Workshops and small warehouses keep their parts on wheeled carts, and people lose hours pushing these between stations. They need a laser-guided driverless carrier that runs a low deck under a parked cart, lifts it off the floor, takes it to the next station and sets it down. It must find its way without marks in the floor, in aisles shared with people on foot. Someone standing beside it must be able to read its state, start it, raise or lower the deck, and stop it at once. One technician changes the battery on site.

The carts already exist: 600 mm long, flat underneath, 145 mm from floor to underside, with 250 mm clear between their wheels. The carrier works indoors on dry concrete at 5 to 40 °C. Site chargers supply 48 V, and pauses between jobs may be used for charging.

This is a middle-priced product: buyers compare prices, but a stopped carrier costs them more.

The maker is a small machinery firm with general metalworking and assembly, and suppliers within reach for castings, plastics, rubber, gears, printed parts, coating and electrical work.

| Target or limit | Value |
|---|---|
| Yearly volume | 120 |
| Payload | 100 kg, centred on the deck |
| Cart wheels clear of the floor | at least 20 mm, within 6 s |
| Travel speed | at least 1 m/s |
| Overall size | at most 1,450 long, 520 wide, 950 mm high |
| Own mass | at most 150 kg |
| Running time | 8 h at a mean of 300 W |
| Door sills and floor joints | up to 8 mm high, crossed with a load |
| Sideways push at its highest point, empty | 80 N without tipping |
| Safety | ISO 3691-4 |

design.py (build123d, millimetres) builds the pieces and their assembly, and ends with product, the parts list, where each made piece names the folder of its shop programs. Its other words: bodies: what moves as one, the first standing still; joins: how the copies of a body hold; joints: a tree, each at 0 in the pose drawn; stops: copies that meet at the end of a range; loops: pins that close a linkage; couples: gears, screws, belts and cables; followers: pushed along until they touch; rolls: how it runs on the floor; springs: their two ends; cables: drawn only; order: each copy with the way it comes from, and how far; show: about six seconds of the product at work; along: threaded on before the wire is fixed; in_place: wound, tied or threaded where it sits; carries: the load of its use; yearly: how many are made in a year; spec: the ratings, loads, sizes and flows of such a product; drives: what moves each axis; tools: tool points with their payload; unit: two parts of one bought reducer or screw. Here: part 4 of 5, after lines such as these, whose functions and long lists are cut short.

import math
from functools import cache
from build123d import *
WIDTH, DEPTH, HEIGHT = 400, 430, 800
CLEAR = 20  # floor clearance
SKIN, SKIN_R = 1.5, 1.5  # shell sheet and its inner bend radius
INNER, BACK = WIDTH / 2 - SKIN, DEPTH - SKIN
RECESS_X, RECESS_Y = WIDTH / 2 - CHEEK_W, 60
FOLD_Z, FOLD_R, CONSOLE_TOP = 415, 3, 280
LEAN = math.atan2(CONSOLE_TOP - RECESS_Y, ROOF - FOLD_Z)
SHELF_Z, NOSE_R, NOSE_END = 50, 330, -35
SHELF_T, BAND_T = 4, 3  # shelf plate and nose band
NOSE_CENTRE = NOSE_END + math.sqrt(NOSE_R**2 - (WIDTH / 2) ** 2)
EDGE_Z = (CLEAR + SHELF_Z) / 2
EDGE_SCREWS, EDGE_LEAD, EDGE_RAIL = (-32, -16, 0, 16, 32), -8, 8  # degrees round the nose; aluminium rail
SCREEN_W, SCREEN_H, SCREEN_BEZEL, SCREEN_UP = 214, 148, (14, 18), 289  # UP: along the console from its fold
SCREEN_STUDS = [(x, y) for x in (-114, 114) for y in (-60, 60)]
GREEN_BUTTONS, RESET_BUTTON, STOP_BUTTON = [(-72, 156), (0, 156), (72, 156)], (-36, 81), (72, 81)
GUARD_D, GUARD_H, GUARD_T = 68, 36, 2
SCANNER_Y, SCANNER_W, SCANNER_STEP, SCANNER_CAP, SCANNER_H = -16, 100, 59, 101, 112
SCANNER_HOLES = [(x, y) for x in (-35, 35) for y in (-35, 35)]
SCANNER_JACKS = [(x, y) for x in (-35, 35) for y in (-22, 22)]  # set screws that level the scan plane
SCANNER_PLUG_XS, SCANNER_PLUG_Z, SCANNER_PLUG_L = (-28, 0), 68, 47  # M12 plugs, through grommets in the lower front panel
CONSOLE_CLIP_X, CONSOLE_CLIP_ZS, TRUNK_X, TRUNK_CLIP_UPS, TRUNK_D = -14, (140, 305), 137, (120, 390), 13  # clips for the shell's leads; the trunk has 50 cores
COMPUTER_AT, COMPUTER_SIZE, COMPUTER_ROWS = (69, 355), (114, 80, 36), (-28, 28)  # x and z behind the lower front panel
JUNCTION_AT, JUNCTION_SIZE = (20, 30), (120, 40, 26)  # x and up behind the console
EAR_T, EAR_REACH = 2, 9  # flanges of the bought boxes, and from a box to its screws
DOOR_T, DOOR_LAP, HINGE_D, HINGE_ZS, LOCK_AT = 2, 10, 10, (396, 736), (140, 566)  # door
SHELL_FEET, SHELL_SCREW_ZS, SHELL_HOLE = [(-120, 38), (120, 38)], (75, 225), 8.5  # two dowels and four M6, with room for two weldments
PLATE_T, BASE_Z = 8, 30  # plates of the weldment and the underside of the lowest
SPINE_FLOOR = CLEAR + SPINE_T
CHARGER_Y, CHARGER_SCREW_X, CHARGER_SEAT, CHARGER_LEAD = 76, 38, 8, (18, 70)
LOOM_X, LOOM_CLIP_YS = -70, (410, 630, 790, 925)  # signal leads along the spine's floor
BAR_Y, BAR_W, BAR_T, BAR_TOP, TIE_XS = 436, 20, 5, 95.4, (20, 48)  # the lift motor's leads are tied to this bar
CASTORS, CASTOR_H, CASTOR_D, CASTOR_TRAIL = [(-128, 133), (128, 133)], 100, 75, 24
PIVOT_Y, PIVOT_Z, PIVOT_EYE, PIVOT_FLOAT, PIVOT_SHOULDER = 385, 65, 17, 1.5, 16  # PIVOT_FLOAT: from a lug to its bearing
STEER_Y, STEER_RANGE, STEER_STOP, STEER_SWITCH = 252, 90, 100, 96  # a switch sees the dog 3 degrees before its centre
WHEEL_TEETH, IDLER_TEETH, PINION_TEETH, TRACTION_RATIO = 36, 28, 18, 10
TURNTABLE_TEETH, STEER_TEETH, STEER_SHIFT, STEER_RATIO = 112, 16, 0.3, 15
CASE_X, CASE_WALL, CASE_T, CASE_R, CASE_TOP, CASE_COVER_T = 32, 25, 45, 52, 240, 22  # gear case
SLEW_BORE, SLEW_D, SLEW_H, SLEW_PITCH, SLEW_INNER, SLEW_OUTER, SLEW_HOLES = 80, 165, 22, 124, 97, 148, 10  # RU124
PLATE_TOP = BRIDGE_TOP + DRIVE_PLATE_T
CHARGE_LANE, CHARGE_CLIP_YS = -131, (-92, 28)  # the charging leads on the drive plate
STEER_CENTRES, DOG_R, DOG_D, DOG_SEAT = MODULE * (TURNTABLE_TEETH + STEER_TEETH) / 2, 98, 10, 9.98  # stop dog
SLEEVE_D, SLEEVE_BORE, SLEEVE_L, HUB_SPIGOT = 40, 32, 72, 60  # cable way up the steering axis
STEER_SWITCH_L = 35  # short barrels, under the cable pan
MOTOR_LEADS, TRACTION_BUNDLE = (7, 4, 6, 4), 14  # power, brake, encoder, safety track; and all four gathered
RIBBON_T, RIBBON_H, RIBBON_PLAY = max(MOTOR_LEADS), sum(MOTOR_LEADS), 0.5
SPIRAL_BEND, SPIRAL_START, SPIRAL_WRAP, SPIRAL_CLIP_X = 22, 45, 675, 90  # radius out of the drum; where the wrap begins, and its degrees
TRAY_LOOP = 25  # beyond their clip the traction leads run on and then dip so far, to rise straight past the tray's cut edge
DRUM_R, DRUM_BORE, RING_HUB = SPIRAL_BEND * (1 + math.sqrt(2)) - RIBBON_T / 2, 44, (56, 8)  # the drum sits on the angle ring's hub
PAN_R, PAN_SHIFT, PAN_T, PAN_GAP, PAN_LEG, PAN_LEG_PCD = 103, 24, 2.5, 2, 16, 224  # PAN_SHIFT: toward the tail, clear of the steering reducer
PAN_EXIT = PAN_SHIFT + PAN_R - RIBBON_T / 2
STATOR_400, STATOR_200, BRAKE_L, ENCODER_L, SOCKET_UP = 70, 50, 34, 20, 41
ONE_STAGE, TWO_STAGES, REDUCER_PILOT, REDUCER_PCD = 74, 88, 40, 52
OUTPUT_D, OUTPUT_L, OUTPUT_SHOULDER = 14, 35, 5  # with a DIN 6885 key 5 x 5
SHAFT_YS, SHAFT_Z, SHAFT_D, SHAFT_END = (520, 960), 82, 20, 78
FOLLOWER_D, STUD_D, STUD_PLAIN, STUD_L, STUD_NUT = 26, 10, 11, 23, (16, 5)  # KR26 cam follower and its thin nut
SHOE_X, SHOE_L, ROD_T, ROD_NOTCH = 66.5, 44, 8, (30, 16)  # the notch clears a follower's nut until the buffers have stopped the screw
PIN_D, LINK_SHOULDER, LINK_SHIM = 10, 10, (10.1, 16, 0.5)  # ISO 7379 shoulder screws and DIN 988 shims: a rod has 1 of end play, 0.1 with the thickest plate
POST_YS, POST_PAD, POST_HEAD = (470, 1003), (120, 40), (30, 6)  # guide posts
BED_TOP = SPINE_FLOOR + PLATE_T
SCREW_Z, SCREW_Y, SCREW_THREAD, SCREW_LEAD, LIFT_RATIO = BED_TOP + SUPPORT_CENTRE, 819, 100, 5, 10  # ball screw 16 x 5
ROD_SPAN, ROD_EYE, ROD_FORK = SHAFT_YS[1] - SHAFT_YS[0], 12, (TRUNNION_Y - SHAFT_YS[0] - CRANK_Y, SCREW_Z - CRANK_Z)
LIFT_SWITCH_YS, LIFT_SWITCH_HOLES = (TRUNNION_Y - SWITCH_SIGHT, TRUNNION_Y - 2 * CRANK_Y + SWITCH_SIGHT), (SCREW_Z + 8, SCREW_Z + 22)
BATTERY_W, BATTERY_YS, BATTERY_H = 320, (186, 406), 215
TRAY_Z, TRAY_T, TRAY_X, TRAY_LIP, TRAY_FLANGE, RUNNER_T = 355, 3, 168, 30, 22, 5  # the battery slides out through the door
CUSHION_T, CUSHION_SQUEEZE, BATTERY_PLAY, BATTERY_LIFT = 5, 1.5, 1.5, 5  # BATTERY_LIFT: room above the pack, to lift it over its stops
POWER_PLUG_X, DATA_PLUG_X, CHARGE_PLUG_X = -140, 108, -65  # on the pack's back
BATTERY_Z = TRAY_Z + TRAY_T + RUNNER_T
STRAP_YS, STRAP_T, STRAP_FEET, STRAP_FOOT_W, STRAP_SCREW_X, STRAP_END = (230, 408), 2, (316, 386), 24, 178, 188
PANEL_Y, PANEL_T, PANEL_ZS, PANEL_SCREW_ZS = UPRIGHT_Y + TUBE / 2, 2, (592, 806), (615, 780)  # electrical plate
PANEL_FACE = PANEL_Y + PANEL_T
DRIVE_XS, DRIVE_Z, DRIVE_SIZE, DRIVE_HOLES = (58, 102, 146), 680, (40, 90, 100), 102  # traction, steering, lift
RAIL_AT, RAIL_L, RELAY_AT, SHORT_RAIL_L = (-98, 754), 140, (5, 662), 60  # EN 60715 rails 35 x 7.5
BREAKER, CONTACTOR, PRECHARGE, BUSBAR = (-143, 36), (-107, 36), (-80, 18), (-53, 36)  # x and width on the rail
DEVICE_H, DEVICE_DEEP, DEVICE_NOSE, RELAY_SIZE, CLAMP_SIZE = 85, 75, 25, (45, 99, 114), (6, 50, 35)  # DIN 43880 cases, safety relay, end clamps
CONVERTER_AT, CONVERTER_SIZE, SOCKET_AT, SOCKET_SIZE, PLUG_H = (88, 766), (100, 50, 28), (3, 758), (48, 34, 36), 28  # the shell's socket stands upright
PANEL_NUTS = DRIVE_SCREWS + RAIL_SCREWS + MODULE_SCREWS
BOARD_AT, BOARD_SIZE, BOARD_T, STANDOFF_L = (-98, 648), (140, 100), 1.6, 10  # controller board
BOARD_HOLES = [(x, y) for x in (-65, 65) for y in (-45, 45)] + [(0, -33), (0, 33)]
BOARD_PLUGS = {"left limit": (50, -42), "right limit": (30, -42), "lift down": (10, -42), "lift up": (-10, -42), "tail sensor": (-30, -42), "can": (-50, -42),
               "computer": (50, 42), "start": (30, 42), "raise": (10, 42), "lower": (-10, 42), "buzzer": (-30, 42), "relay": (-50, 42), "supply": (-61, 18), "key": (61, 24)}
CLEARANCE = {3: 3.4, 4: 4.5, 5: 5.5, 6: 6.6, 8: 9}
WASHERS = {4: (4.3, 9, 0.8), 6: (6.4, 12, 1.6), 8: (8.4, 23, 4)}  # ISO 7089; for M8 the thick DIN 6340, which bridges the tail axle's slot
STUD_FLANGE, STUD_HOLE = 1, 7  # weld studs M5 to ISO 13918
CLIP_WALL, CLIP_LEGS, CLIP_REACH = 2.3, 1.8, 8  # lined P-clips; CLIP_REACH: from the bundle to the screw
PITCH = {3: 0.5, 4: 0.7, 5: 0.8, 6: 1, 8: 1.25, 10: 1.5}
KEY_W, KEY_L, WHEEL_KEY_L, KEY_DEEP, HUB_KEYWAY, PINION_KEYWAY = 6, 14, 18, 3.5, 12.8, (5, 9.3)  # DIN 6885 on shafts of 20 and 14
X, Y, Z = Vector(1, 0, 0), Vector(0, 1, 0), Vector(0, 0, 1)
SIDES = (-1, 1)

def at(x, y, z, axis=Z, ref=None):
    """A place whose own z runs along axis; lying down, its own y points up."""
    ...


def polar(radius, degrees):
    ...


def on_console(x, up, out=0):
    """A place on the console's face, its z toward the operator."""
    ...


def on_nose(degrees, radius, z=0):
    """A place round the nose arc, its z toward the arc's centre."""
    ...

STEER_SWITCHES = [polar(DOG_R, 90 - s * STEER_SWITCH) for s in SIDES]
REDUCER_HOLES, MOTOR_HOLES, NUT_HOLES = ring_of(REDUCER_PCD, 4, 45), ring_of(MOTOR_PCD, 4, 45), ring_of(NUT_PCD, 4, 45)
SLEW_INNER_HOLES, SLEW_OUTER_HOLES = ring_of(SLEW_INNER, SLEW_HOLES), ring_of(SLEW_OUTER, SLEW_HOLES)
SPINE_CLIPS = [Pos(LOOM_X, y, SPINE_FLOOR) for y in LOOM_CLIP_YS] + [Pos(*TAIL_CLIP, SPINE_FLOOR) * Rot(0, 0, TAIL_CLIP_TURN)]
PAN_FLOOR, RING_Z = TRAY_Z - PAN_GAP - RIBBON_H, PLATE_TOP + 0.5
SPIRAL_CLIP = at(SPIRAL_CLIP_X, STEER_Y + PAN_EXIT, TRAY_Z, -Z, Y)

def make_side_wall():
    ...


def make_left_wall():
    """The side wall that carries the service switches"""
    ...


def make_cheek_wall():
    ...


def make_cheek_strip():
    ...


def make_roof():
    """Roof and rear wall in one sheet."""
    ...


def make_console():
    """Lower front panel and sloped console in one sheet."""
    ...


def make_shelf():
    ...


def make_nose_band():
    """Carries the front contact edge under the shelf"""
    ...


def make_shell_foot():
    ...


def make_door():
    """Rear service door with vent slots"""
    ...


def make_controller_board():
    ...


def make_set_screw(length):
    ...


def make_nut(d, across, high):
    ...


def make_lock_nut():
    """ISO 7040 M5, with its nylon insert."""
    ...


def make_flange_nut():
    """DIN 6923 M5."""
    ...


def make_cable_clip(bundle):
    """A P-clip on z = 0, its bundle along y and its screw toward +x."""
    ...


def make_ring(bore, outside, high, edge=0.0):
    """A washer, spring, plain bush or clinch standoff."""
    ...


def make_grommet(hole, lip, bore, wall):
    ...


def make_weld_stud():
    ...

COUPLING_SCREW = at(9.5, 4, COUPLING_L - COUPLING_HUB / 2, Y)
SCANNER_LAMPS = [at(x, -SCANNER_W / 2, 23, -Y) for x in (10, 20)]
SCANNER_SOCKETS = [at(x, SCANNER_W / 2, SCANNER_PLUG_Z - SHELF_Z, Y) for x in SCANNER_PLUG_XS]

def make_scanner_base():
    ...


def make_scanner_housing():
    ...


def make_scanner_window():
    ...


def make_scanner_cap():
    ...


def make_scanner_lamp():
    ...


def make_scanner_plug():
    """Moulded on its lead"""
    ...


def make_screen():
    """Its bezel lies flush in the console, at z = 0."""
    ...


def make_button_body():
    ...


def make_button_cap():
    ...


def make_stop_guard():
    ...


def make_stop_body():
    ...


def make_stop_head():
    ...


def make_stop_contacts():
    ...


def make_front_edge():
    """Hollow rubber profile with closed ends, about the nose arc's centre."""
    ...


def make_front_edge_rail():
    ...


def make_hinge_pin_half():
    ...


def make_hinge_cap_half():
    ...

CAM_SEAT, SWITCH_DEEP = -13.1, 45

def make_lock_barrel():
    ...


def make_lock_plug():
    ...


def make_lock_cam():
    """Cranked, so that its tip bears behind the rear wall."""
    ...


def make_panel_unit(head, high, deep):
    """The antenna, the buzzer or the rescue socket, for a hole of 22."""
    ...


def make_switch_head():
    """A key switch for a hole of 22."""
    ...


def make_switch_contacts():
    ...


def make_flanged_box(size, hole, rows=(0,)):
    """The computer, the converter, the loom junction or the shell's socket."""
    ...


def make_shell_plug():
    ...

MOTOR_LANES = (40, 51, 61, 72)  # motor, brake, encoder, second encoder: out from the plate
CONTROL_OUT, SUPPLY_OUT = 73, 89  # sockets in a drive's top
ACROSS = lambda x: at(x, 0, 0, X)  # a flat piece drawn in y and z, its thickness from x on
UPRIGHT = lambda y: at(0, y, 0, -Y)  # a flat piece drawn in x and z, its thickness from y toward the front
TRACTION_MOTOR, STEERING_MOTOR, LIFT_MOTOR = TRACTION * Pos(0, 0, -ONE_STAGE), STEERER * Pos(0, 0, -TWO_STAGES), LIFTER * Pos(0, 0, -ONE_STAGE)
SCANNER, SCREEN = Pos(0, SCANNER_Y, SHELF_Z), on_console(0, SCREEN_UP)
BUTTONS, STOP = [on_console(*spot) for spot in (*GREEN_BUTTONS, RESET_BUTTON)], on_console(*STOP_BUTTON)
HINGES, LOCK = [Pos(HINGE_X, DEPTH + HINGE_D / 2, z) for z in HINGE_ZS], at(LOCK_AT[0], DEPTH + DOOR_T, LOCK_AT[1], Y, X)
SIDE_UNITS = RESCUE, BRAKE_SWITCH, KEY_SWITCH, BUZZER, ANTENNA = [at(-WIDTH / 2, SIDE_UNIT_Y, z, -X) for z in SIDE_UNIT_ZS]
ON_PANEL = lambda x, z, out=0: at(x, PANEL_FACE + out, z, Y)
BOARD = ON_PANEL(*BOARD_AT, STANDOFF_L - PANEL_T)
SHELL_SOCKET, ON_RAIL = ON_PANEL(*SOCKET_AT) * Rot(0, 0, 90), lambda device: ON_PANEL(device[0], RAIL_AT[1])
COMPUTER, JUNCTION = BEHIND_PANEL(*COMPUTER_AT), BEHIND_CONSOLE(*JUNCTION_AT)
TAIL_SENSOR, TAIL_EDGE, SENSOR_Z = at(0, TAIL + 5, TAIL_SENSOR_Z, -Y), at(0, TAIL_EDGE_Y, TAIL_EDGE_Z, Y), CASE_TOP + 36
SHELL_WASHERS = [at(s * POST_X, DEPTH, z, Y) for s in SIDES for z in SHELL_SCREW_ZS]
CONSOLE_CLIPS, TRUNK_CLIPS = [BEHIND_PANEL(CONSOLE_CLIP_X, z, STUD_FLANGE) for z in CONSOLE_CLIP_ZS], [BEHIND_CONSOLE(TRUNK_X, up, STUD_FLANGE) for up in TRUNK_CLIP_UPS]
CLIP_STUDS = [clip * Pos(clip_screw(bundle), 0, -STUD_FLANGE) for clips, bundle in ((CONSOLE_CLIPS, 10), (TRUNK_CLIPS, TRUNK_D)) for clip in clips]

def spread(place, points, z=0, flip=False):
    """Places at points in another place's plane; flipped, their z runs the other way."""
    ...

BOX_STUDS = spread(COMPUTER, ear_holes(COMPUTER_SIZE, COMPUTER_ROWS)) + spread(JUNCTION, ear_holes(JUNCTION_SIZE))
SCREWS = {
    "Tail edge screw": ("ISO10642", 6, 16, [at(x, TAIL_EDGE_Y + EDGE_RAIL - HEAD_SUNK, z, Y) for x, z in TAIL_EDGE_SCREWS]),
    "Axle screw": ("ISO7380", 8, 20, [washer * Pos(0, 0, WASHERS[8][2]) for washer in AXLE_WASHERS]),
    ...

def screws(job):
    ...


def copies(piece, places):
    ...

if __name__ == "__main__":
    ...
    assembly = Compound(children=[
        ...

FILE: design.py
        ON_PANEL(*CONVERTER_AT) * make_flanged_box(CONVERTER_SIZE, CLEARANCE[4]),  # Converter-1
        SHELL_SOCKET * make_flanged_box(SOCKET_SIZE, CLEARANCE[4]),  # Shell socket-1
        SHELL_SOCKET * Pos(0, 0, SOCKET_SIZE[2]) * make_shell_plug(),  # Shell plug-1
        *screws("Module screw"),  # Module screw
        *copies(make_ring(3, 4.2, STANDOFF_L), spread(BOARD, BOARD_HOLES, -STANDOFF_L)),  # Standoff
        BOARD * make_controller_board(),  # Controller board-1
        *screws("Board screw"),  # Board screw
        # Shell
        ACROSS(INNER) * make_side_wall(),  # Side wall-1
        ACROSS(-WIDTH / 2) * make_left_wall(),  # Left wall-1
        *copies(make_cheek_wall(), [ACROSS(-RECESS_X - SKIN), ACROSS(RECESS_X)]),  # Cheek wall
        *copies(make_cheek_strip(), [ACROSS(-INNER), ACROSS(RECESS_X + SKIN)]),  # Cheek strip
        Pos() * make_roof(),  # Roof-1
        Pos() * make_console(),  # Console-1
        Pos(0, 0, SHELF_Z - SHELF_T) * make_shelf(),  # Shelf-1
        Pos(0, 0, CLEAR) * make_nose_band(),  # Nose band-1
        *copies(make_shell_foot(), spread(Pos(), SHELL_FEET, BASE_Z + PLATE_T)),  # Shell foot
        *copies(make_ring(*WASHERS[6]), SHELL_WASHERS),  # Shell washer
        *screws("Shell screw"),  # Shell screw
        UPRIGHT(DEPTH + DOOR_T) * make_door(),  # Door-1
        *copies(make_hinge_pin_half(), HINGES),  # Hinge pin half
        *copies(make_hinge_cap_half(), HINGES),  # Hinge cap half
        LOCK * make_lock_barrel(),  # Lock barrel-1
        LOCK * make_lock_plug(),  # Lock plug-1
        LOCK * make_lock_cam(),  # Lock cam-1
        *screws("Cam screw"),  # Cam screw
        LOCK * Pos(0, 0, -DOOR_T - 3) * make_nut(19, 22, 3),  # Lock nut-1
        ANTENNA * make_panel_unit(32, 14, 12),  # Antenna-1
        BUZZER * make_panel_unit(29, 10, 18),  # Buzzer-1
        RESCUE * make_panel_unit(29, 8, 25),  # Rescue socket-1
        BRAKE_SWITCH * make_switch_head(),  # Brake switch head-1
        BRAKE_SWITCH * make_switch_contacts(),  # Brake switch contacts-1
        KEY_SWITCH * make_switch_head(),  # Key switch head-1
        KEY_SWITCH * make_switch_contacts(),  # Key switch contacts-1
        # Console and nose
        SCREEN * make_screen(),  # Screen-1
        *copies(make_weld_stud(), spread(SCREEN, SCREEN_STUDS, -SKIN, True) + CLIP_STUDS + BOX_STUDS),  # Weld stud
        COMPUTER * make_flanged_box(COMPUTER_SIZE, STUD_HOLE, COMPUTER_ROWS),  # Computer-1
        JUNCTION * make_flanged_box(JUNCTION_SIZE, STUD_HOLE),  # Loom junction-1
        *copies(make_flange_nut(), [stud * Pos(0, 0, EAR_T) for stud in BOX_STUDS]),  # Box nut
        *copies(make_lock_nut(), spread(SCREEN, SCREEN_STUDS, -SKIN - 3, True)),  # Screen nut
        *copies(make_cable_clip(10), CONSOLE_CLIPS),  # Console clip
        *copies(make_cable_clip(TRUNK_D), TRUNK_CLIPS),  # Trunk clip
        *copies(make_lock_nut(), [stud * Pos(0, 0, STUD_FLANGE + CLIP_LEGS) for stud in CLIP_STUDS]),  # Clip nut

        *copies(make_button_body(), BUTTONS[:3]),  # Green button body
        *copies(make_button_cap(), BUTTONS[:3]),  # Green button cap
        BUTTONS[3] * make_button_body(),  # Reset button body-1
        BUTTONS[3] * make_button_cap(),  # Reset button cap-1
        STOP * make_stop_guard(),  # Stop guard-1
        STOP * Pos(0, 0, GUARD_T) * make_stop_body(),  # Stop button body-1
        STOP * Pos(0, 0, GUARD_T) * make_stop_head(),  # Stop button head-1
        STOP * Pos(0, 0, GUARD_T) * make_stop_contacts(),  # Stop button contacts-1
        *copies(make_nut(22, 26, 2.5), [unit * Pos(0, 0, -SKIN - 2.5) for unit in (*BUTTONS, STOP, *SIDE_UNITS)]),  # Panel nut
        SCANNER * make_scanner_base(),  # Scanner base-1
        SCANNER * make_scanner_housing(),  # Scanner housing-1
        SCANNER * Pos(0, 0, SCANNER_STEP) * make_scanner_window(),  # Scanner window-1
        SCANNER * Pos(0, 0, SCANNER_CAP) * make_scanner_cap(),  # Scanner cap-1
        *copies(make_scanner_lamp(), [SCANNER * lamp for lamp in SCANNER_LAMPS]),  # Scanner lamp
        *screws("Scanner screw"),  # Scanner screw
        *copies(make_set_screw(8), spread(SCANNER, SCANNER_JACKS, -8, True)),  # Levelling screw
        *copies(make_grommet(20, 25, 15, SKIN), [at(x, RECESS_Y, SCANNER_PLUG_Z, -Y) for x in SCANNER_PLUG_XS]),  # Grommet
        *copies(make_scanner_plug(), [SCANNER * socket for socket in SCANNER_SOCKETS]),  # Scanner plug
        Pos(0, NOSE_CENTRE, EDGE_Z) * make_front_edge_rail(),  # Front edge rail-1
        Pos(0, NOSE_CENTRE, EDGE_Z) * make_front_edge(),  # Front edge-1
        *screws("Front edge screw"),  # Front edge screw
    ])


# ---- The product
def every(name, *numbers):
    """Copies by their numbers; of a screw, all of them."""
    return [f"{name}-{k}" for k in numbers or range(1, len(SCREWS[name][3]) + 1)]


def one(*names):
    return [f"{name}-1" for name in names]


def made(name, material, finish):
    return {name: {"folder": name.lower().replace(" ", "_"), "material": material, "finish": finish}}


def unit(sold_as, *parts):
    """A bought unit; each part is (name, material, finish, grams, threads...)."""
    return {name: {"bought": sold_as, "material": material, "finish": finish, "grams": grams, **({"threads": [t for group in threads for t in group]} if threads else {})}
            for name, material, finish, grams, *threads in parts}


def thread(d, z0, z1, points=((0, 0),), pitch=None, male=False):
    return [{"male": male, "d": d, "pitch": pitch or PITCH[d], "from": [x, y, z0], "to": [x, y, z1]} for x, y in points]


def servo(axis, watts, grams, brake, option=""):
    sold_as = f"servo motor 60 mm frame, 48 V {watts} W 3000 rpm, 17 bit multi-turn encoder{option}" + (", spring-applied brake 24 V 2 N m" if brake else "")
    return unit(sold_as, (f"{axis} motor", "aluminium", "black paint", grams), (f"{axis} rotor", "steel", "bright steel", 0.35 * grams),
                (f"{axis} encoder", "PA6", "black plastic", 70), *[(f"{axis} brake", "steel", "dark grey paint", 380)] * brake)


def reducer(axis, ratio, length, grams, frame, option=""):
    return unit(f"planetary gearbox 60 mm, {ratio}:1, sealed, 20 N m, 40 peak, for a {frame} W servo{option}",
                (f"{axis} reducer", "steel", "grey steel", grams, thread(5, 0, -12, REDUCER_HOLES), thread(5, -length, 12 - length, MOTOR_HOLES)),
                (f"{axis} reducer output", "steel", "bright steel", 260, thread(5, OUTPUT_L, OUTPUT_L - 16)), (f"{axis} reducer input", "steel", "bright steel", 90))


def bearing(name, code):
    return {f"{name} {ring}": {"bought": f"BEARING {code}"} for ring in ("inner", "outer")}


def put(names, way, travel, *more):
    """A step of assembly; with more moves, a path from the place outward."""
    if more:
        return {"put": names, "path": [list(way * travel), *map(list, more)]}
    return {"put": names, "from": list(way), "travel": travel}


def group(name, first, *steps):
    return {"group": name, "steps": [{"put": first}, *steps]}


def both(name, travel, *numbers):
    """The left and the right copy, each from its own side."""
    return [put(every(name, *(numbers or (1, 2))[k::2]), X * s, travel) for k, s in enumerate(SIDES)]


def motor_steps(axis, back, screw_numbers, brake=True):
    return [put(one(f"{axis} motor", f"{axis} rotor", f"{axis} encoder", *[f"{axis} brake"] * brake), back, 60), put(every("Motor screw", *screw_numbers), back, 140)]


def reducer_parts(axis):
    return one(f"{axis} reducer", f"{axis} reducer output", f"{axis} reducer input")


def pairs(name, number):
    return [f"{name} inner-{number}", f"{name} outer-{number}"]


def hinge(name, on, moves, place, **more):
    return {"name": name, "type": "hinge", "on": on, "moves": moves, "at": list(place.position), "axis": list(place.z_axis.direction), **more}


def lead(d, *corners, finish="black rubber", bodies=()):
    """A cable through corners, bent at a little over three diameters. bodies: what carries each straight, if not the frame."""
    points, through = [Vector(*c) for c in corners], []
    ways = [(b - a).normalized() for a, b in zip(points, points[1:])]
    reach = [0, *[3.3 * d * math.tan(math.radians(a.get_angle(b)) / 2) for a, b in zip(ways, ways[1:])], 0]
    for k, way in enumerate(ways):
        ends = points[k] + way * reach[k], points[k + 1] - way * reach[k + 1]
        for spot in ends if (ends[1] - ends[0]).dot(way) > 2 else [ends[0] if k == 0 else ends[1] if k == len(ways) - 1 else (ends[0] + ends[1]) / 2]:
            through.append([bodies[k] if k < len(bodies) else "frame", list(spot), list(way)])
    return {"d": d, "finish": finish, "through": through}


def spot(place, x=0, y=0, z=0):
    return (place * Pos(x, y, z)).position


WHITE, BLACK, ZINC = "#dddbd3 paint", "dark grey paint", "zinc steel"
S235, DC01, C45, GALVANISED, CRMO = "mild steel S235", "steel DC01", "steel C45", "galvanised steel DX51D", "alloy steel 42CrMo4"
S355, WEAR_PLATE, BRONZE = "structural steel S355", "wear steel 450 HB", "phosphor bronze"
CASTOR = f"swivel castor, top plate 77 x 67, 75 x 25 polyurethane, offset {CASTOR_TRAIL}, 75 kg"
SCANNER_UNIT = "safety laser scanner, IEC 61496 type 3, PL d, 24 V 10 W, switched fields with two OSSD outputs, 30 m for navigation over Ethernet"
SIDE_NAMES = ("left", "right")
OUTWARD = STOP.z_axis.direction
MADE = [
    *[(name, DC01, WHITE) for name in ("Side wall", "Left wall", "Cheek wall", "Cheek strip", "Roof", "Console", "Door", "Deck cover")],
    *[(name, S235, WHITE) for name in ("Shelf", "Nose band", "Shell foot", "Cover hook")],
    *[(name, S235, BLACK) for name in ("Spine", "Tail plate", "Floor plate", "Front sill", "Gusset", "Front post", "Rear post", "Side rail", "Castor beam", "Bridge", "Upright",
                                       "Skid", "Post pad", "Cross bar", "Lift frame", "Frame lug", "Guide sleeve", "Castor arm", "Pivot lug")],
    ("Lift shoe", S355, BLACK), ("Tie rod", WEAR_PLATE, "blackened steel"),  # the followers and trunnions run on them
    *[(name, S235, ZINC) for name in ("Drive plate", "Lever", "Lift bed", "Motor bracket", "Crosshead", "Bush block", "Roller hub", "Reducer cup", "Wheel hub", "Bearing hub", "Tray post",
                                      "Pinion washer", "Battery runner", "Battery keeper")],
    *[(name, C45, "blackened steel") for name in ("Turntable", "Tail axle", "Lever shaft", "Guide post")],
    *[(name, CRMO, "blackened steel") for name in ("Steering pinion", "Traction pinion", "Idler", "Wheel gear", "Wheel axle")],
    *[(name, "aluminium 6061-T6", "anodised aluminium") for name in ("Gear case", "Gear cover", "Cable sleeve")],
    *[(name, GALVANISED, ZINC) for name in ("Battery tray", "Battery strap", "Electrical plate", "Axle shim")],
    ("Guide bush", BRONZE, "bronze"), ("Slotted bush", BRONZE, "bronze"), ("Castor spring", "spring steel", "blackened steel"), ("Spring seat", "acetal (POM)", "white plastic"),
    ("Cable pan", "PA12", "grey plastic"), ("Cable drum", "PA12", "grey plastic"), ("Lift buffer", "rubber NBR", "black rubber"),
    ("Deck mat", "rubber NBR", "#00c070 plastic"), ("Battery cushion", "foam", "black rubber"), ("Slide pad", "acetal (POM)", "white plastic"), ("Controller board", "FR4", "green plastic"),
]
BOUGHT = [
    {job: {"bought": f"{standard} M{d}x{length}"} for job, (standard, d, length, _) in SCREWS.items()},
    {name: {"bought": standard} for standard, *names in (
        ("ISO4026 M4x12", "Set screw"), ("ISO4026 M4x8", "Levelling screw"), ("ISO7040 M5", "Screen nut", "Clip nut"), ("ISO7089 M4", "Switch washer"),
        ("ISO7089 M6", "Shell washer"), ("CLINCH M4", "Clinch nut"), ("CLINCH M5", "Traction clip nut"), ("CLINCH M6", "Tray nut"), (f"STANDOFF M3x{STANDOFF_L}", "Standoff"), ("ISO2338 6x16", "Dowel"), ("ISO2338 6x20", "Thrust dowel"),
        (f"ISO2338 {DOG_D}x30", "Stop pin")) for name in names},
    *[unit("serrated flange nut M5, class 8, zinc plated, DIN 6923", (name, "steel", ZINC, 2.1, thread(5, 0, 5))) for name in ("Plate nut", "Box nut")],
    unit("blind rivet nut M6, flat head, sheet 0.5-3, steel", ("Rivet nut", "steel", ZINC, 4.28, thread(6, -7.5, -14))),
    *[unit(f"rubber-lined steel cable clip for a bundle of {bundle}, one M5 fixing", (name, "steel", ZINC, 6))
      for name, bundle in (("Cable clip", 8), ("Console clip", 10), ("Trunk clip", TRUNK_D), ("Charging clip", 10), ("Traction clip", TRACTION_BUNDLE))],
    unit("nylon cable tie, 4.8 wide, 220 N", ("Cable tie", "PA6", "black plastic", 0.8)),
    bearing("Roller bearing", "6204"), bearing("Cover bearing", "6204"), bearing("Idler bearing", "6001"), bearing("Pinion bearing", "6805"),
    unit("deep groove ball bearing 6305-2RS, 25 x 62 x 17, 23.4 kN, static 11.6 kN", ("Axle bearing inner", "bearing steel", "bright steel", 65), ("Axle bearing outer", "bearing steel", "bright steel", 165)),
    unit("spherical plain bearing GE10C, 10 x 19 x 9, PTFE lined, 8.6 kN", ("Pivot bearing inner", "bearing steel", "bright steel", 7), ("Pivot bearing outer", "bearing steel", "bright steel", 5)),
    servo("Traction", 400, 850, True, " with an independent sin/cos safety track, SIL 2, PL d"), servo("Steering", 200, 560, False), servo("Lift", 200, 560, True),
    reducer("Traction", TRACTION_RATIO, ONE_STAGE, 650, 400), reducer("Steering", STEER_RATIO, TWO_STAGES, 850, 200, ", reinforced output bearings"), reducer("Lift", LIFT_RATIO, ONE_STAGE, 650, 200),
    unit("bolted crossed roller bearing 80 x 165 x 22, static 50.9 kN", ("Slewing outer ring", "bearing steel", "ground steel", 1479),
         ("Slewing inner ring", "bearing steel", "ground steel", 1121, thread(5, SLEW_H, 0, SLEW_INNER_HOLES))),
    unit("ball screw and nut 16 x 5, thread 100 long, 13.5 kN", ("Ball screw", "bearing steel", "bright steel", 205, thread(12, -36, -22, pitch=1, male=True)), ("Ball nut", "bearing steel", "grey steel", 220)),
    unit("fixed support unit BK12 with paired angular contact bearings 7001", ("Fixed support", "steel", "blackened steel", 330), ("Angular contact bearings", "bearing steel", "bright steel", 60)),
    unit("floating support unit BF12 with ball bearing 6000", ("Floating support", "steel", "blackened steel", 280), ("Floating bearing", "bearing steel", "bright steel", 20)),
    unit("bearing lock nut M12x1", ("Bearing lock nut", "steel", "blackened steel", 13, thread(12, 0, 8, pitch=1))),
    unit("jaw coupling 30 x 35, bores 14 keyed and 10 clamped, 12 N m", ("Jaw coupling", "aluminium", "anodised aluminium", 50,
         [{"male": False, "d": 4, "pitch": 0.7, "from": list(spot(COUPLING_SCREW, z=-4.5)), "to": list(spot(COUPLING_SCREW, z=-15))}])),
    unit("cam follower KR26, 26 x 12, stud 10 x 23 with M10x1, needle bearing, 5 kN", ("Cam follower stud", "bearing steel", "blackened steel", 25, thread(STUD_D, -STUD_PLAIN, -STUD_L, pitch=1, male=True)),
         ("Cam follower roller", "bearing steel", "bright steel", 34)),
    unit("thin hex nut M10x1, ISO 8675", ("Follower nut", "steel", ZINC, 5.5, thread(STUD_D, 0, STUD_NUT[1], pitch=1))),
    unit("heavy washer DIN 6340 for M8, 23 x 4, hardened zinc steel", ("Axle washer", "steel", ZINC, 11.3)),
    unit(f"slit rubber cable insert for a bore of {SLEEVE_BORE} and a bundle of {TRACTION_BUNDLE}", ("Sleeve insert", "rubber NBR", "black rubber", 13)),
    *[unit(f"shoulder screw {PIN_D} x {shoulder}, M8, ISO 7379, 12.9", (name, "alloy steel", "blackened steel", grams, thread(8, 0, -13, male=True)))
      for name, shoulder, grams in (("Link pin", LINK_SHOULDER, 21), ("Pivot pin", PIVOT_SHOULDER, 24))],
    unit("shim ring 10 x 16 x 0.5, steel, DIN 988", ("Link shim", "steel", "bright steel", 0.48)),
    unit("hardened and ground dowel pin 12 m6 x 35 to ISO 8734", ("Trunnion pin", "bearing steel", "ground steel", 31)),
    *[unit(f"round-ended key 6 x 6 x {length} to DIN 6885", (name, C45, "bright steel", 0.26 * length)) for name, length in (("Key", KEY_L), ("Wheel key", WHEEL_KEY_L))],
    {"Circlip": {"bought": "shaft circlip DIN 471 20 x 1.2, groove 19 x 1.3", "material": "spring steel", "finish": "blackened steel", "grams": 1.3, "flexible": True}},
    unit(f"wrapped composite bush {PIN_D} x {ROD_EYE} x {ROD_T}", ("Rod bush", "bronze", "bronze", 2)),
    unit("flanged PTFE-lined bronze bush, bore 20, outside 23, 16.5 long", ("Lever bush", "bronze", "bronze", 15)),
    unit("rotary shaft seal 35 x 52 x 7, type A, nbr", ("Lip seal", "rubber NBR", "black rubber", 18)),
    unit("press-on polyurethane tyre 150 x 50 on a steel band, bore 120, 400 kg", ("Drive tyre", "polyurethane", "#b5442c plastic", 720)),
    unit("press-on polyurethane tyre 80 x 40 on a steel band, bore 64, 200 kg", ("Roller tyre", "polyurethane", "#d9d6c8 plastic", 190)),
    unit(CASTOR, ("Castor plate", "steel", ZINC, 153), ("Castor fork", "steel", ZINC, 194), ("Castor wheel", "polyurethane", "#b5442c plastic", 110)),
    unit("magnetic encoder ring and reader 81, bore 40, absolute 18 bit, 5 V", ("Steering angle reader", "zinc", "zinc", 32),
         ("Steering angle ring", S235, "blackened steel", 384, [{"male": False, "d": 4, "pitch": 0.7, "from": [RING_HUB[0] / 2, 0, 14], "to": [SLEEVE_D / 2, 0, 14]}])),
    unit("inductive proximity switch M12x1, short barrel, 24 V PNP, 4 mm", ("Steering switch", "brass", "nickel", 20, thread(12, 0, STEER_SWITCH_L - 10, pitch=1, male=True))),
    unit("hex lock nut M12x1, 17 across flats, 4 high", ("Switch nut", "brass", "nickel", 4, thread(12, 0, 4, pitch=1))),
    unit("inductive proximity switch, block type, 24 V PNP, 5 mm, brass inserts", ("Lift switch", "PBT", "orange plastic", 25, thread(4, 0, 8, [(0, z - SCREW_Z) for z in LIFT_SWITCH_HOLES]))),
    unit("ultrasonic distance sensor M18x1, 24 V, 1 m", ("Tail sensor", "brass", "nickel", 45, thread(18, 0, 40, pitch=1, male=True))),
    unit("hex lock nut M18x1, 24 across flats, 4 high", ("Tail sensor nut", "brass", "nickel", 8, thread(18, 0, 4, pitch=1))),
    unit("pressure-sensitive safety edge 44 x 25, 200 long, 8k2, switching within 4 mm, on its rail", ("Tail edge", "rubber EPDM", "black rubber", 95),
         ("Tail edge rail", "aluminium", "aluminium", 82)),
    unit("pressure-sensitive safety edge 30 x 50, curved, 8k2, on its rail", ("Front edge", "rubber EPDM", "#30302e plastic", 330),
         ("Front edge rail", "aluminium", "aluminium", 180, [{"male": False, "d": 5, "pitch": 0.8, "from": [*polar(NOSE_R, a - 90), 0], "to": [*polar(NOSE_R + EDGE_RAIL, a - 90), 0]} for a in EDGE_SCREWS])),
    unit(SCANNER_UNIT, ("Scanner base", "aluminium", "#8a8a86 paint", 260, thread(5, 0, 10, SCANNER_HOLES),
                        [{"male": False, "d": 12, "pitch": 1, "from": list(socket.position), "to": list(spot(socket, z=-8))} for socket in SCANNER_SOCKETS]), ("Scanner housing", "ABS", "#3a3a38 plastic", 380),
         ("Scanner window", "acrylic", "#9a5654 plastic", 120), ("Scanner cap", "ABS", "#3a3a38 plastic", 40), ("Scanner lamp", "PC", "white plastic", 0.1)),
    unit("moulded M12 plug, straight, on its lead", ("Scanner plug", "TPU", "black plastic", 14, thread(12, 0, -7, pitch=1, male=True))),
    unit("touch screen 10 inch, flush front, 8 W, Ethernet with PoE", ("Screen", "PC-ABS", "#747672 plastic", 900)),
    *[unit("weld stud M5 x 12, ISO 13918", (name, S235, "steel", 1.9, thread(5, 2, 12, male=True))) for name in ("Weld stud", "Plate stud")],
    unit("panel push button 22 mm, momentary, green, lit 24 V, 5 A", ("Green button body", "stainless steel 304", "#c9c9c4 paint", 29, thread(22, 0, -16, pitch=1, male=True)), ("Green button cap", "PC", "#86c986 plastic", 2)),
    unit("panel push button 22 mm, momentary, grey, 5 A", ("Reset button body", "stainless steel 304", "#b4b4b6 paint", 29, thread(22, 0, -16, pitch=1, male=True)), ("Reset button cap", "PC", "#b4b4b8 plastic", 2)),
    unit("emergency stop button 22 mm, 38 mm head, twist release, 2 NC, 6 A", ("Stop button body", "PA6", "black plastic", 14, thread(22, 0, -16, pitch=1, male=True)),
         ("Stop button head", "PA6", "#d2302c plastic", 14), ("Stop button contacts", "PA6", "grey plastic", 28)),
    unit("emergency stop guard cup 68 mm, for a 22 mm button", ("Stop guard", "PA6", "#b9b23c plastic", 22)),
    unit("hex lock nut M22x1, 26 across flats, 2.5 high", ("Panel nut", "brass", "nickel", 4, thread(22, 0, 2.5, pitch=1))),
    unit("Wi-Fi puck antenna 2.4 and 5 GHz, panel mount", ("Antenna", "ABS", "black plastic", 30, thread(22, 0, -12, pitch=1, male=True))),
    unit("panel buzzer 22 mm, 24 V 0.5 W", ("Buzzer", "ABS", "black plastic", 20, thread(22, 0, -18, pitch=1, male=True))),
    unit("sealed panel socket 22 mm with cap, two poles, 24 V 5 A", ("Rescue socket", "PA6", "black plastic", 18, thread(22, 0, -25, pitch=1, male=True))),
    *[unit(f"key switch for a hole of 22, {ways}, 24 V 6 A", (f"{name} switch head", "PA6", "black plastic", 36, thread(22, -SKIN, -16, pitch=1, male=True)),
           (f"{name} switch contacts", "PA6", "grey plastic", 31))
      for name, ways in (("Brake", "0 - release, spring return, key out at 0 only"), ("Key", "off - automatic - manual"))],
    unit("rubber grommet for a 20 mm hole, 20 x 15, 1.5 mm panel", ("Grommet", "rubber", "black rubber", 1.6)),
    unit("rubber grommet for an 8 mm hole, 8 x 4, 6 mm panel", ("Tail grommet", "rubber", "black rubber", 0.6)),
    unit("weld-on lift-off pin hinge, 10 across, 50 long", ("Hinge pin half", S235, WHITE, 18.5), ("Hinge cap half", S235, WHITE, 13)),
    unit("cam lock 19 mm with cranked cam, keyed alike", ("Lock barrel", "zinc", "chrome", 17, thread(19, 0, -13, pitch=1, male=True)),
         ("Lock plug", "zinc", "chrome", 13, thread(4, CAM_SEAT - 1.9, -7)), ("Lock cam", "steel", ZINC, 11), ("Lock nut", "steel", ZINC, 3, thread(19, 0, 3, pitch=1))),
    unit("charging contact block, two poles, 60 V 30 A, steel sleeves in its holes", ("Charging block", "PA6-GF30", "black plastic", 220)),
    unit("lithium iron phosphate battery pack 48 V 50 Ah, 60 A, with protection board, fuse, thermistors, CAN gauge and switched charging port", ("Battery", "steel", "#24508c paint", 24000)),
    unit("low-voltage servo drive 48 V, 12 A, 36 A peak, CANopen, two-channel STO, quick-stop input, brake output, ready contact, encoder output, 24 V logic supply", ("Servo drive", "aluminium", "black paint", 420)),
    *[unit(f"mounting rail EN 60715 35 x 7.5, {length} long", (name, "steel", ZINC, 0.34 * length)) for name, length in (("Mounting rail", RAIL_L), ("Short rail", SHORT_RAIL_L))],
    unit("screwed end clamp for a rail of 35", ("End clamp", "PA6", "grey plastic", 12)),
    unit("two-pole circuit breaker and isolator switch 60 V DC 32 A", ("Main breaker", "PA6", "white plastic", 230)),
    unit("two-pole DC contactor 60 V 40 A, 24 V coil with varistor, mirror contact", ("Contactor", "PA6", "grey plastic", 260)),
    unit("DC precharge module 60 V 40 A, 10 ohm with electronic bypass", ("Precharge module", "PA6", "grey plastic", 90)),
    unit("two-pole distribution block 80 A with fuses of 20, 10 and 10 A", ("Distribution block", "PA6", "blue plastic", 110)),
    unit("potted DC-DC converter 48 V to 24 V, 120 W, fused, remote on and off", ("Converter", "aluminium", "aluminium", 420)),
    unit("configurable safety relay 24 V, PL d, with a speed monitor for a sin/cos and a second encoder, inputs for two 8k2 edges and OSSD, delayed outputs and relay contacts", ("Safety relay", "PA6", "yellow plastic", 330)),
    unit("latching rectangular connector, 55 poles, 10 A, keyed", ("Shell socket", "PA6-GF30", "grey plastic", 70), ("Shell plug", "PA6-GF30", "grey plastic", 55)),
    unit("junction box with 50 spring terminals, 24 V 10 A", ("Loom junction", "ABS", "grey plastic", 110)),
    unit("fanless industrial computer 24 V 15 W, Wi-Fi, RS-232, two Ethernet ports, one with PoE", ("Computer", "aluminium", "dark grey paint", 750)),
]


RED, RETURN, ORANGE = "red rubber", "black rubber", "orange rubber"
OVER_HOOD, RIGHT_LANE, LEFT_LANE = BATTERY_Z + BATTERY_H + BATTERY_LIFT + STRAP_T, TRAY_X + 6, -181
IN_BUNDLE = ((0, 3.3), (-4.4, -0.7), (0, -3.4), (4.4, -0.7))  # outward and up in the traction bundle
RIBBON = (2, 3, 1, 0)  # the traction leads from the pan's floor up
CORES = {10: 6.5, 6: 5, 2.5: 3.6, 1.5: 3}  # single cores H07V-K: mm2 and diameter


def twin(area, *corners):
    """Two single cores side by side, out and back."""
    d, points, cores = CORES[area], [Vector(*c) for c in corners], []
    for s, finish in zip(SIDES, (RETURN, RED)):
        shift = Vector(1, 1, 1) * (0.354 * s * d)
        flush = lambda end, way: end + shift - way * shift.dot(way)
        cores.append(lead(d, flush(points[0], (points[1] - points[0]).normalized()), *[p + shift for p in points[1:-1]], flush(points[-1], (points[-1] - points[-2]).normalized()), finish=finish))
    return cores


def on_plate(x, out, z):
    return Vector(x, PANEL_FACE + out, z)


def terminal(device, pole, end, out=42):
    """A wire's entry in a device of the row; pole and end are -1 (left, below) or +1."""
    return on_plate(device[0] + 9 * pole, out, RAIL_AT[1] + end * DEVICE_H / 2)


def relay_terminal(x, out, end=1):
    return on_plate(RELAY_AT[0] + x, out, RELAY_AT[1] + end * RELAY_SIZE[1] / 2)


def drive_socket(drive, out, end=-1):
    return on_plate(DRIVE_XS[drive], out, DRIVE_Z + end * DRIVE_SIZE[1] / 2)


def plug(name):
    return spot(BOARD, *BOARD_PLUGS[name], BOARD_T)


def jumper(d, a, b, z, finish="black rubber"):
    """A lead between two entries that both face up, or both down."""
    return lead(d, a, (a.X, a.Y, z), (b.X, b.Y, z), b, finish=finish)


def patch(d, a, b, y):
    """A lead between two sockets that face the door."""
    return lead(d, a, (a.X, y, a.Z), (b.X, y, b.Z), b)


def main_circuit():
    """Both poles from the battery to the distribution block, and from the breaker to the converter."""
    above, below, cores = RAIL_AT[1] + DEVICE_H / 2 + 17, RAIL_AT[1] - DEVICE_H / 2 - 25, []
    for pole, finish in zip(SIDES, (RED, RETURN)):
        start, end, out = Vector(POWER_PLUG_X + 9 * pole, PLUGS_Y, PLUGS_TOP), terminal(BREAKER, pole, -1), 42 + 3 * pole
        feed = terminal(BREAKER, pole, 1, 19 + 2 * pole)
        cores += [jumper(CORES[10], start, end, below, finish), jumper(CORES[6], terminal(BREAKER, pole, 1, out), terminal(CONTACTOR, pole, 1, out), above, finish),
                  jumper(CORES[6], terminal(CONTACTOR, pole, -1, out), terminal(PRECHARGE, 0, -1, out) if pole < 0 else terminal(BUSBAR, -1, -1, out), below, finish),
                  jumper(CORES[2.5], feed, Vector(CONVERTER_AT[0] - 30 + 4 * pole, feed.Y, CONVERTER_AT[1] + CONVERTER_SIZE[1] / 2), above - 3, finish)]
    return [*cores, jumper(CORES[6], terminal(PRECHARGE, 0, 1), terminal(BUSBAR, 1, 1), above, RED)]


def drive_supply(drive):
    start, end = on_plate(BUSBAR[0], DEVICE_DEEP, RAIL_AT[1] + 4 + 8 * drive), drive_socket(drive, SUPPLY_OUT, 1)
    return twin(1.5 if drive else 2.5, start, (start.X, end.Y, start.Z), (end.X, end.Y, start.Z), end)


def charging_leads():
    """Over the drive plate, through its two clips, and down in front of it."""
    level, (x, y) = PLATE_TOP + 5 + CLIP_WALL, CHARGER_LEAD
    return twin(6, (CHARGE_PLUG_X, PLUGS_Y, BATTERY_Z + 40), (CHARGE_PLUG_X, PLUGS_Y, level), (CHARGE_LANE, PLUGS_Y, level), (CHARGE_LANE, y + 16, level), (x, y + 16, level), (x, y, level - 35), (x, y, BASE_Z))


def from_relay(x, out, end):
    """Up out of the safety relay, across, and in toward the plate."""
    start = relay_terminal(x, out)
    way = [start, start + Z * 11, Vector(end.X, start.Y, start.Z + 11), Vector(end.X, start.Y, end.Z)]
    return lead(3, *way[:3 + (end.Z < start.Z)], end)


def from_socket(name, k):
    """From the shell's socket, down beside the row and under it to the board, five to a layer."""
    layer, lane = divmod(k, 5)
    start, end = on_plate(SOCKET_AT[0] - SOCKET_SIZE[1] / 2, 20 + 3 * lane, SOCKET_AT[1] - 13 + 3 * layer), plug(name)
    x, y, z = start.X - 10 - 3 * layer, start.Y, end.Z + 14
    return lead(3, start, (x, y, start.Z), (x, y, z), (end.X + 14, y, z), (end.X, y, end.Z), end)


def from_drive(drive, socket):
    """Over the battery and down the right-hand lane, each axis in a lane of its own. The traction encoder's safety track goes straight to the safety relay."""
    out, lane, level = MOTOR_LANES[socket], RIGHT_LANE + 9 * drive, OVER_HOOD + 9 + 7.5 * drive
    start = relay_terminal(12, out, -1) if (drive, socket) == (0, 3) else drive_socket(drive, out)
    return [start, (start.X, start.Y, level), (lane, start.Y, level)], lane, start.Y


def motor_socket_at(motor, stator, socket, face, brake=BRAKE_L):
    return spot(motor, 10 * (socket - 1), SOCKET_UP, 8 * face - (stator / 2, stator + brake / 2, stator + brake + ENCODER_L / 2)[socket])


def traction_lead(socket):
    """Laced into a ribbon above the sleeve, it winds from the drum out to the pan's wall: steering bends it a little and does not twist it.
    The wrap is 900 long. At one steering stop the drum takes 840, and at the other the pan has room for 960."""
    (head, lane, y), d, (side, up), turning = from_drive(0, socket), MOTOR_LEADS[socket], IN_BUNDLE[socket], "steered unit"
    end = motor_socket_at(TRACTION_MOTOR, STATOR_400, min(socket, 2), 1) - Z * 7 * (socket == 3)
    level, inner = PAN_FLOOR + sum(MOTOR_LEADS[k] for k in RIBBON[:RIBBON.index(socket)]) + d / 2, DRUM_R + RIBBON_T / 2
    clockwise = lambda body, u, v, radius, a: [body, list(Vector(u, STEER_Y + v, level) + Vector(*polar(radius, a))), [*polar(1, a - 90), 0]]
    rise = lead(d, end, (side, end.Y, end.Z), (side, end.Y, CASE_TOP + 16), (side, STEER_Y - up, CASE_TOP + 52), (side, STEER_Y - up, CASE_TOP + SLEEVE_L),
                (0, STEER_Y - up, level), (0, STEER_Y + SPIRAL_BEND, level), finish=ORANGE if socket == 0 else RETURN, bodies=[turning] * 6)
    coil = [clockwise(turning, SPIRAL_BEND, SPIRAL_BEND, SPIRAL_BEND, 112)]
    coil += [clockwise(turning if t < 0.5 else "frame", 0, PAN_SHIFT * t, inner + (PAN_EXIT - PAN_SHIFT - inner) * t, SPIRAL_START - SPIRAL_WRAP * t) for t in (k / 12 for k in range(13) if k != 6)]
    clip = lambda along: spot(SPIRAL_CLIP, side, along, TRACTION_BUNDLE / 2 + CLIP_WALL - up)
    away = lead(d, (PAN_R / 4, STEER_Y + PAN_EXIT, level), (PAN_R / 2 + 4, STEER_Y + PAN_EXIT, level), clip(-12), clip(TRAY_LOOP), (lane, y, clip(0).Z - TRAY_LOOP), *reversed(head))
    return {**rise, "through": rise["through"] + coil + away["through"]}


def steering_lead(socket):
    head, lane, y = from_drive(1, socket)
    end, low, x = motor_socket_at(STEERING_MOTOR, STATOR_200, socket, 1, 0), PLATE_TOP + 20 + 4 * socket, 138 + 4 * socket
    return lead(MOTOR_LEADS[socket], *head, (lane, y, low), (x, y - 45, low), (x, end.Y, low), (end.X, end.Y, low), end, finish=ORANGE if socket == 0 else RETURN)


def lift_lead(socket):
    head, lane, y = from_drive(2, socket)
    end, x = motor_socket_at(LIFT_MOTOR, STATOR_200, socket, -1), TIE_XS[1] - 6 - 8 * socket
    return lead(MOTOR_LEADS[socket], *head, (lane, y, 240), (150, 356 + 9 * socket, 180), (150, 356 + 9 * socket, 128), (x, 362 + 9 * socket, 128), (x, BAR_Y - 22, end.Z), (x, POST_YS[0] + 18, end.Z),
                (end.X, SHAFT_YS[0] + 12, end.Z), end, finish=ORANGE if socket == 0 else RETURN)


def angle_lead():
    head, lane, y = from_drive(1, 3)
    return lead(5, *head, (lane, y, PLATE_TOP + 14), (0, y, PLATE_TOP + 5.5), (0, STEER_Y + 68, PLATE_TOP + 5.5))


def down_the_left(start, y):
    """From a plug on the board, or from under the safety relay."""
    corner = Vector(start.X, y, start.Z) if start.Y < y else start - Z * 14
    return [start, corner, (LEFT_LANE, y, corner.Z)]


def limit_lead(name, k, y):
    """Under the cable pan, and round its legs."""
    (x, v), high = STEER_SWITCHES[k], SENSOR_Z + STEER_SWITCH_L + 14
    way = [(-135, y + 50, high - 4), (130, y + 50, high - 4), (130, STEER_Y + v, high)] if k else [(-135, STEER_Y + 50, high)]
    return lead(4, *down_the_left(plug(name), y), (LEFT_LANE, y, way[0][2]), *way, (x, STEER_Y + v, high), (x, STEER_Y + v, SENSOR_Z + STEER_SWITCH_L))


def in_loom(k):
    """x and z of one of the four leads that the spine's clips hold."""
    return LOOM_X + 1.55 * SIDES[k % 2], SPINE_FLOOR + 4 + CLIP_WALL + 1.55 * SIDES[k // 2]


def into_spine(start, y, k):
    """Down the left-hand lane to the spine's floor."""
    (x, z), drop, level = in_loom(k), 356 + 5 * k, 134 - 4 * k
    return [*down_the_left(start, y), (LEFT_LANE, y, 240), (-155, y, 180), (-155, y, level), (x, drop, level), (x, drop, z)]


def lift_switch_lead(name, switch, y):
    (x, z), along = in_loom(3 - switch), LIFT_SWITCH_YS[switch]
    return lead(3, *into_spine(plug(name), y, 3 - switch), (x, along, z), (x, along, SCREW_Z - 9))


def tail_lead(start, y, k, way, lifted=()):
    """Over the rear post pad, through the clip between the rollers and up in front of their axle. lifted: the corners that rise with the deck."""
    (x, z), high = in_loom(k), BED_TOP + 3
    clip = lambda along, z=z: spot(SPINE_CLIPS[-1], -1.55 * SIDES[k], -along, z - SPINE_FLOOR)
    fixed = [*into_spine(start, y, k), (x, SHAFT_YS[1] + 4, z), (x, POST_YS[1] - 16 + 2 * (1 - k), high), clip(-24, high), clip(-9), clip(18), clip(18, way[0][2]), *way]
    return lead(3, *fixed, *lifted, bodies=["frame"] * (len(fixed) - 1) + ["deck"] * len(lifted))


def behind(x, up, depth=20):
    return on_console(x, up, -depth).position


def button_lead(d, *corners):
    """From the junction's upper edge, behind the console, through corners (x, up)."""
    return lead(d, *[behind(x, up, 23) for x, up in ((corners[0][0], JUNCTION_AT[1] + JUNCTION_SIZE[1] / 2), *corners)])


def side_lead(d, unit, deep, lane, end):
    """From a unit in the left wall, in front of the steering motor, to the junction's or the computer's side."""
    start = spot(unit, z=-deep)
    return lead(d, start, (lane, start.Y, start.Z), (lane, end.Y, end.Z), end)


def in_front_clips(across, out):
    return CONSOLE_CLIP_X + across, RECESS_Y + SKIN + STUD_FLANGE + 5 + CLIP_WALL + out


def to_junction(x, lane):
    """The top of a run up the lower front panel, and its end under the junction."""
    depth = (lane - RECESS_Y) * math.cos(LEAN) + 8
    return [(x, lane, FOLD_Z - 18), behind(x, JUNCTION_AT[1] - JUNCTION_SIZE[1] / 2, depth)]


def scanner_lead(k):
    """Supply and safety outputs, or Ethernet; clear of the traction motor's swing."""
    start, (x, lane), port = spot(SCANNER * SCANNER_SOCKETS[k], z=SCANNER_PLUG_L), in_front_clips(2.3 * SIDES[k], -1), COMPUTER_PORTS[0]
    top = [(x, lane, port.Z - 42), (x, port.Y, port.Z - 22), (x, port.Y, port.Z), port] if k else to_junction(x, lane)
    return lead(4.5, start, start + Y * 16, start + Y * 16 + Z * 23, (x, lane, CONSOLE_CLIP_ZS[0] - 17), *top)


def front_edge_lead():
    (x, lane), end = in_front_clips(0, 3), spot(on_nose(EDGE_LEAD, NOSE_R, EDGE_Z))
    return lead(3, *reversed(to_junction(x, lane)), (x, lane, 42), (x - 6, 0, 42), (end.X + 7, end.Y + 50, EDGE_Z), end)


def trunk_lead():
    """All that passes between shell and chassis: up the console, over the electrical plate and to the plug, which a hand reaches through the door."""
    depth, level = SKIN + STUD_FLANGE + TRUNK_D / 2 + CLIP_WALL, PANEL_ZS[1] + 4
    end, top = on_plate(SOCKET_AT[0] + SOCKET_SIZE[1] / 2, SOCKET_SIZE[2] + PLUG_H - 10, SOCKET_AT[1] + 9), (level - FOLD_Z + depth * math.sin(LEAN)) / math.cos(LEAN)
    return lead(TRUNK_D, behind(JUNCTION_AT[0] + JUNCTION_SIZE[0] / 2, JUNCTION_AT[1]), behind(TRUNK_X, JUNCTION_AT[1]), behind(TRUNK_X, TRUNK_CLIP_UPS[0] - 20, depth), behind(TRUNK_X, top, depth),
                (TRUNK_X - 6, end.Y, level), end + X * 42, end)

def shell_leads():
    (start, up), _, (lower, _) = GREEN_BUTTONS
    top, left, rescue = COMPUTER_AT[1] + COMPUTER_SIZE[1] / 2, JUNCTION_AT[0] - JUNCTION_SIZE[0] / 2, spot(RESCUE, z=-25)
    screen = behind(100, 10, 29)
    return [trunk_lead(), button_lead(3.5, (-15, up - 36), (start, up - 36), (start, up - 10)), button_lead(3.5, (0, up - 10)), button_lead(3.5, (lower - 27, up), (lower - 10, up)),
            button_lead(3.5, (RESET_BUTTON[0], RESET_BUTTON[1] - 10)), button_lead(4, (STOP_BUTTON[0], STOP_BUTTON[1] - 19)),
            lead(5, (screen.X, screen.Y, top), screen, behind(100, 60, 29), behind(100, up), behind(100, SCREEN_UP - 68)), lead(5, behind(40, -14, 16), behind(40, JUNCTION_AT[1] - JUNCTION_SIZE[1] / 2, 16)),
            scanner_lead(0), scanner_lead(1), front_edge_lead(), lead(3.5, rescue, rescue + X * 13, rescue + X * 13 + Z * 25),
            side_lead(4, BRAKE_SWITCH, SWITCH_DEEP, -135, behind(left, 20)), side_lead(4, KEY_SWITCH, SWITCH_DEEP, -128, behind(left, 28)), side_lead(3, BUZZER, 18, -135, behind(left, 36)),
            side_lead(3, ANTENNA, 12, -120, COMPUTER_PORTS[1])]


def plate_leads():
    """24 V and signals on the electrical plate."""
    (x, z), (wide, _, deep), can, face = CONVERTER_AT, CONVERTER_SIZE, plug("can"), PANEL_FACE + DRIVE_SIZE[2] + 17
    port = lambda drive, side: on_plate(DRIVE_XS[drive] + 8 * side, DRIVE_SIZE[2], DRIVE_Z - 17)
    feed, fed, first, last = on_plate(x - wide / 2 + 7, deep, z - 14), relay_terminal(19, 48), port(0, -1), port(2, 1)
    return [lead(3, feed, (feed.X, fed.Y, feed.Z), fed + Z * 16, fed, finish=RED), lead(4, on_plate(x - wide / 2, 15, z + 6), on_plate(SOCKET_AT[0] + SOCKET_SIZE[1] / 2, 15, z + 6), finish=RED),
            lead(9, relay_terminal(-2, 18), on_plate(SOCKET_AT[0], 18, SOCKET_AT[1] - SOCKET_SIZE[0] / 2)),
            *[from_socket(name, k) for k, name in enumerate(("buzzer", "lower", "raise", "start", "computer", "key"))],
            from_relay(-15, 75, on_plate(CONTACTOR[0], DEVICE_DEEP - DEVICE_NOSE, relay_terminal(0, 0).Z + 11)), from_relay(-15, 81, plug("supply")), from_relay(-15, 86, plug("relay")),
            *[jumper(4, relay_terminal(17, CONTROL_OUT + 5 * (k - 1)), drive_socket(k, CONTROL_OUT + 5 * (k - 1), 1), DRIVE_Z + 73) for k in range(3)],
            lead(4, can, (can.X, face, can.Z), (first.X, face, can.Z), (first.X, face, first.Z), first), *[patch(4, port(k, 1), port(k + 1, -1), face) for k in (0, 1)],
            lead(4, last, (last.X, PLUGS_Y, last.Z), (last.X, PLUGS_Y, last.Z - 35), (DATA_PLUG_X, PLUGS_Y, PLUGS_TOP + 35), (DATA_PLUG_X, PLUGS_Y, PLUGS_TOP))]


PLUGS_Y, PLUGS_TOP, SENSOR_PLUG = BATTERY_YS[1] + 7, BATTERY_Z + BATTERY_H - 15, spot(TAIL_SENSOR, z=50)
COMPUTER_PORTS = [spot(COMPUTER, COMPUTER_SIZE[0] / 2, up, 24) for up in (10, 28)]
STANDOFFS, CLINCH_NUTS = every("Standoff", *range(1, len(BOARD_HOLES) + 1)), every("Clinch nut", *range(1, len(PANEL_NUTS) + 1))
PANEL_WELD_STUDS, CONSOLE_STUDS = every("Weld stud", 5, 6, 9, 10, 11, 12), every("Weld stud", 1, 2, 3, 4, 7, 8, 13, 14)
ROW = one("Main breaker", "Contactor", "Precharge module", "Distribution block")

product = {
    "name": "Laser-guided lift carrier AGV",
    "yearly": 120,
    "pieces": {name: entry for part in [made(*piece) for piece in MADE] + BOUGHT for name, entry in part.items()},
    "bodies": {
        "frame": one("Spine"),
        "steered unit": one("Turntable", "Cable sleeve", "Sleeve insert", "Pinion bearing outer", "Slewing outer ring", "Steering angle ring", "Set screw", "Cable drum", "Gear case", "Gear cover", "Lip seal", "Traction reducer", "Traction motor",
                            "Traction brake", "Traction encoder", "Axle bearing outer", "Cover bearing outer") + every("Stop pin", 3) + every("Dowel", 1, 2, 3, 4) + every("Idler bearing outer", 1, 2)
        + every("Case screw") + every("Cover screw") + every("Outer ring screw") + every("Traction reducer screw") + every("Motor screw", 1, 2, 3, 4),
        "drive wheel": one("Wheel axle", "Wheel hub", "Drive tyre", "Wheel gear", "Wheel key", "Axle bearing inner", "Cover bearing inner") + ["Circlip-3"] + every("Wheel screw"),
        "idler": one("Idler") + every("Idler bearing inner", 1, 2),
        "traction pinion": one("Traction pinion", "Traction reducer output", "Traction pinion screw", "Pinion washer", "Pinion bearing inner"),
        "traction rotor": one("Traction rotor", "Traction reducer input"),
        "steering pinion": one("Steering pinion", "Steering reducer output", "Steering pinion screw") + ["Pinion washer-2"],
        "steering rotor": one("Steering rotor", "Steering reducer input"),
        "deck": one("Lift frame", "Deck cover", "Deck mat", "Tail sensor", "Guide bush", "Slotted bush") + every("Lift shoe", 1, 2, 3, 4) + every("Deck screw")
        + [c for part in ("Guide sleeve", "Frame lug", "Cover hook", "Tail sensor nut") for c in every(part, 1, 2)],
        **{f"{end} levers": every("Lever shaft", k + 1) + every("Link shim", *[2 * k + j for j in (1, 2, 5, 6)])
           + [c for part in ("Lever", "Key", "Link pin", "Cam follower stud", "Cam follower roller", "Follower nut") for c in every(part, 2 * k + 1, 2 * k + 2)]
           for k, end in enumerate(("front", "rear"))},
        "tie rods": every("Tie rod", 1, 2) + every("Rod bush", 1, 2, 3, 4),
        "crosshead": one("Crosshead", "Ball nut", "Slide pad") + every("Trunnion pin", 1, 2) + every("Ball nut screw") + every("Pad screw"),
        "lift screw": one("Ball screw", "Jaw coupling", "Coupling screw", "Lift reducer output", "Angular contact bearings", "Floating bearing", "Bearing lock nut"),
        "lift rotor": one("Lift rotor", "Lift reducer input"),
        **{f"{side} roller": [f"Roller hub-{k}", f"Roller tyre-{k}"] + every("Roller bearing outer", 2 * k - 1, 2 * k) for k, side in enumerate(SIDE_NAMES, 1)},
        "castor frame": one("Castor beam") + every("Castor screw") + [c for part in ("Castor arm", "Pivot bearing outer", "Spring seat", "Seat screw", "Castor plate") for c in every(part, 1, 2)],
        **{f"{side} castor {part}": [f"Castor {part}-{k}"] for k, side in enumerate(SIDE_NAMES, 1) for part in ("fork", "wheel")},
        "door": one("Door", "Lock barrel", "Lock nut") + every("Hinge cap half", 1, 2),
        "lock cam": one("Lock plug", "Lock cam", "Cam screw"),
    },
    "joins": [
        # Chassis, castor frame and lift frame: MIG fillets and stud welds. The cover's hooks are plug welded from above and dressed flush.
        *[[a, b, "weld"] for k in (1, 2) for a, b in (
            (f"Floor plate-{k}", "Spine-1"), (f"Gusset-{k}", "Spine-1"), (f"Gusset-{k}", f"Floor plate-{k}"), (f"Rear post-{k}", f"Floor plate-{k}"), (f"Side rail-{k}", f"Rear post-{k}"),
            (f"Front post-{k}", f"Side rail-{k}"), (f"Front post-{k}", "Front sill-1"), (f"Pivot lug-{k}", f"Floor plate-{k}"), ("Bridge-1", f"Front post-{k}"), ("Bridge-1", f"Rear post-{k}"),
            ("Bridge-1", f"Gusset-{k}"), (f"Upright-{k}", "Bridge-1"), (f"Post pad-{k}", "Spine-1"), (f"Skid-{k}", f"Floor plate-{k}"), (f"Frame lug-{k + 2}", "Tail plate-1"),
            (f"Guide sleeve-{k}", "Lift frame-1"), (f"Frame lug-{k}", "Lift frame-1"), (f"Cover hook-{k}", "Deck cover-1"), (f"Castor arm-{k}", "Castor beam-1"))],
        ["Tail plate-1", "Spine-1", "weld"], ["Cross bar-1", "Spine-1", "weld"], *[[shoe, "Lift frame-1", "weld"] for shoe in every("Lift shoe", 1, 2, 3, 4)],
        *[[f"Plate stud-{k}", f"Upright-{(k + 1) // 2}", "weld"] for k in (1, 2, 3, 4)],
        # Shell: TIG seams and stud welds
        *[[a, b, "weld"] for k, wall in enumerate(one("Left wall", "Side wall"), 1) for a, b in (
            (f"Cheek wall-{k}", "Console-1"), (f"Cheek strip-{k}", f"Cheek wall-{k}"), (wall, f"Cheek strip-{k}"), (wall, "Roof-1"), (wall, "Shelf-1"),
            (f"Shell foot-{k}", "Shelf-1"), (f"Hinge pin half-{k}", "Roof-1"), (f"Hinge cap half-{k}", "Door-1"))],
        ["Roof-1", "Console-1", "weld"], ["Shelf-1", "Console-1", "weld"], ["Nose band-1", "Shelf-1", "weld"], *[[stud, "Console-1", "weld"] for stud in PANEL_WELD_STUDS + CONSOLE_STUDS],
        # Press fits
        ["Drive tyre-1", "Wheel hub-1", "press"], ["Cable sleeve-1", "Turntable-1", "press"], ["Lip seal-1", "Gear case-1", "press"], ["Stop pin-3", "Turntable-1", "press"],
        ["Pinion bearing inner-1", "Traction pinion-1", "press"], ["Sleeve insert-1", "Cable sleeve-1", "press"],
        ["Guide bush-1", "Guide sleeve-1", "press"], ["Slotted bush-1", "Guide sleeve-2", "press"], *[[ring, "Wheel axle-1", "press"] for ring in one("Axle bearing inner", "Cover bearing inner")],
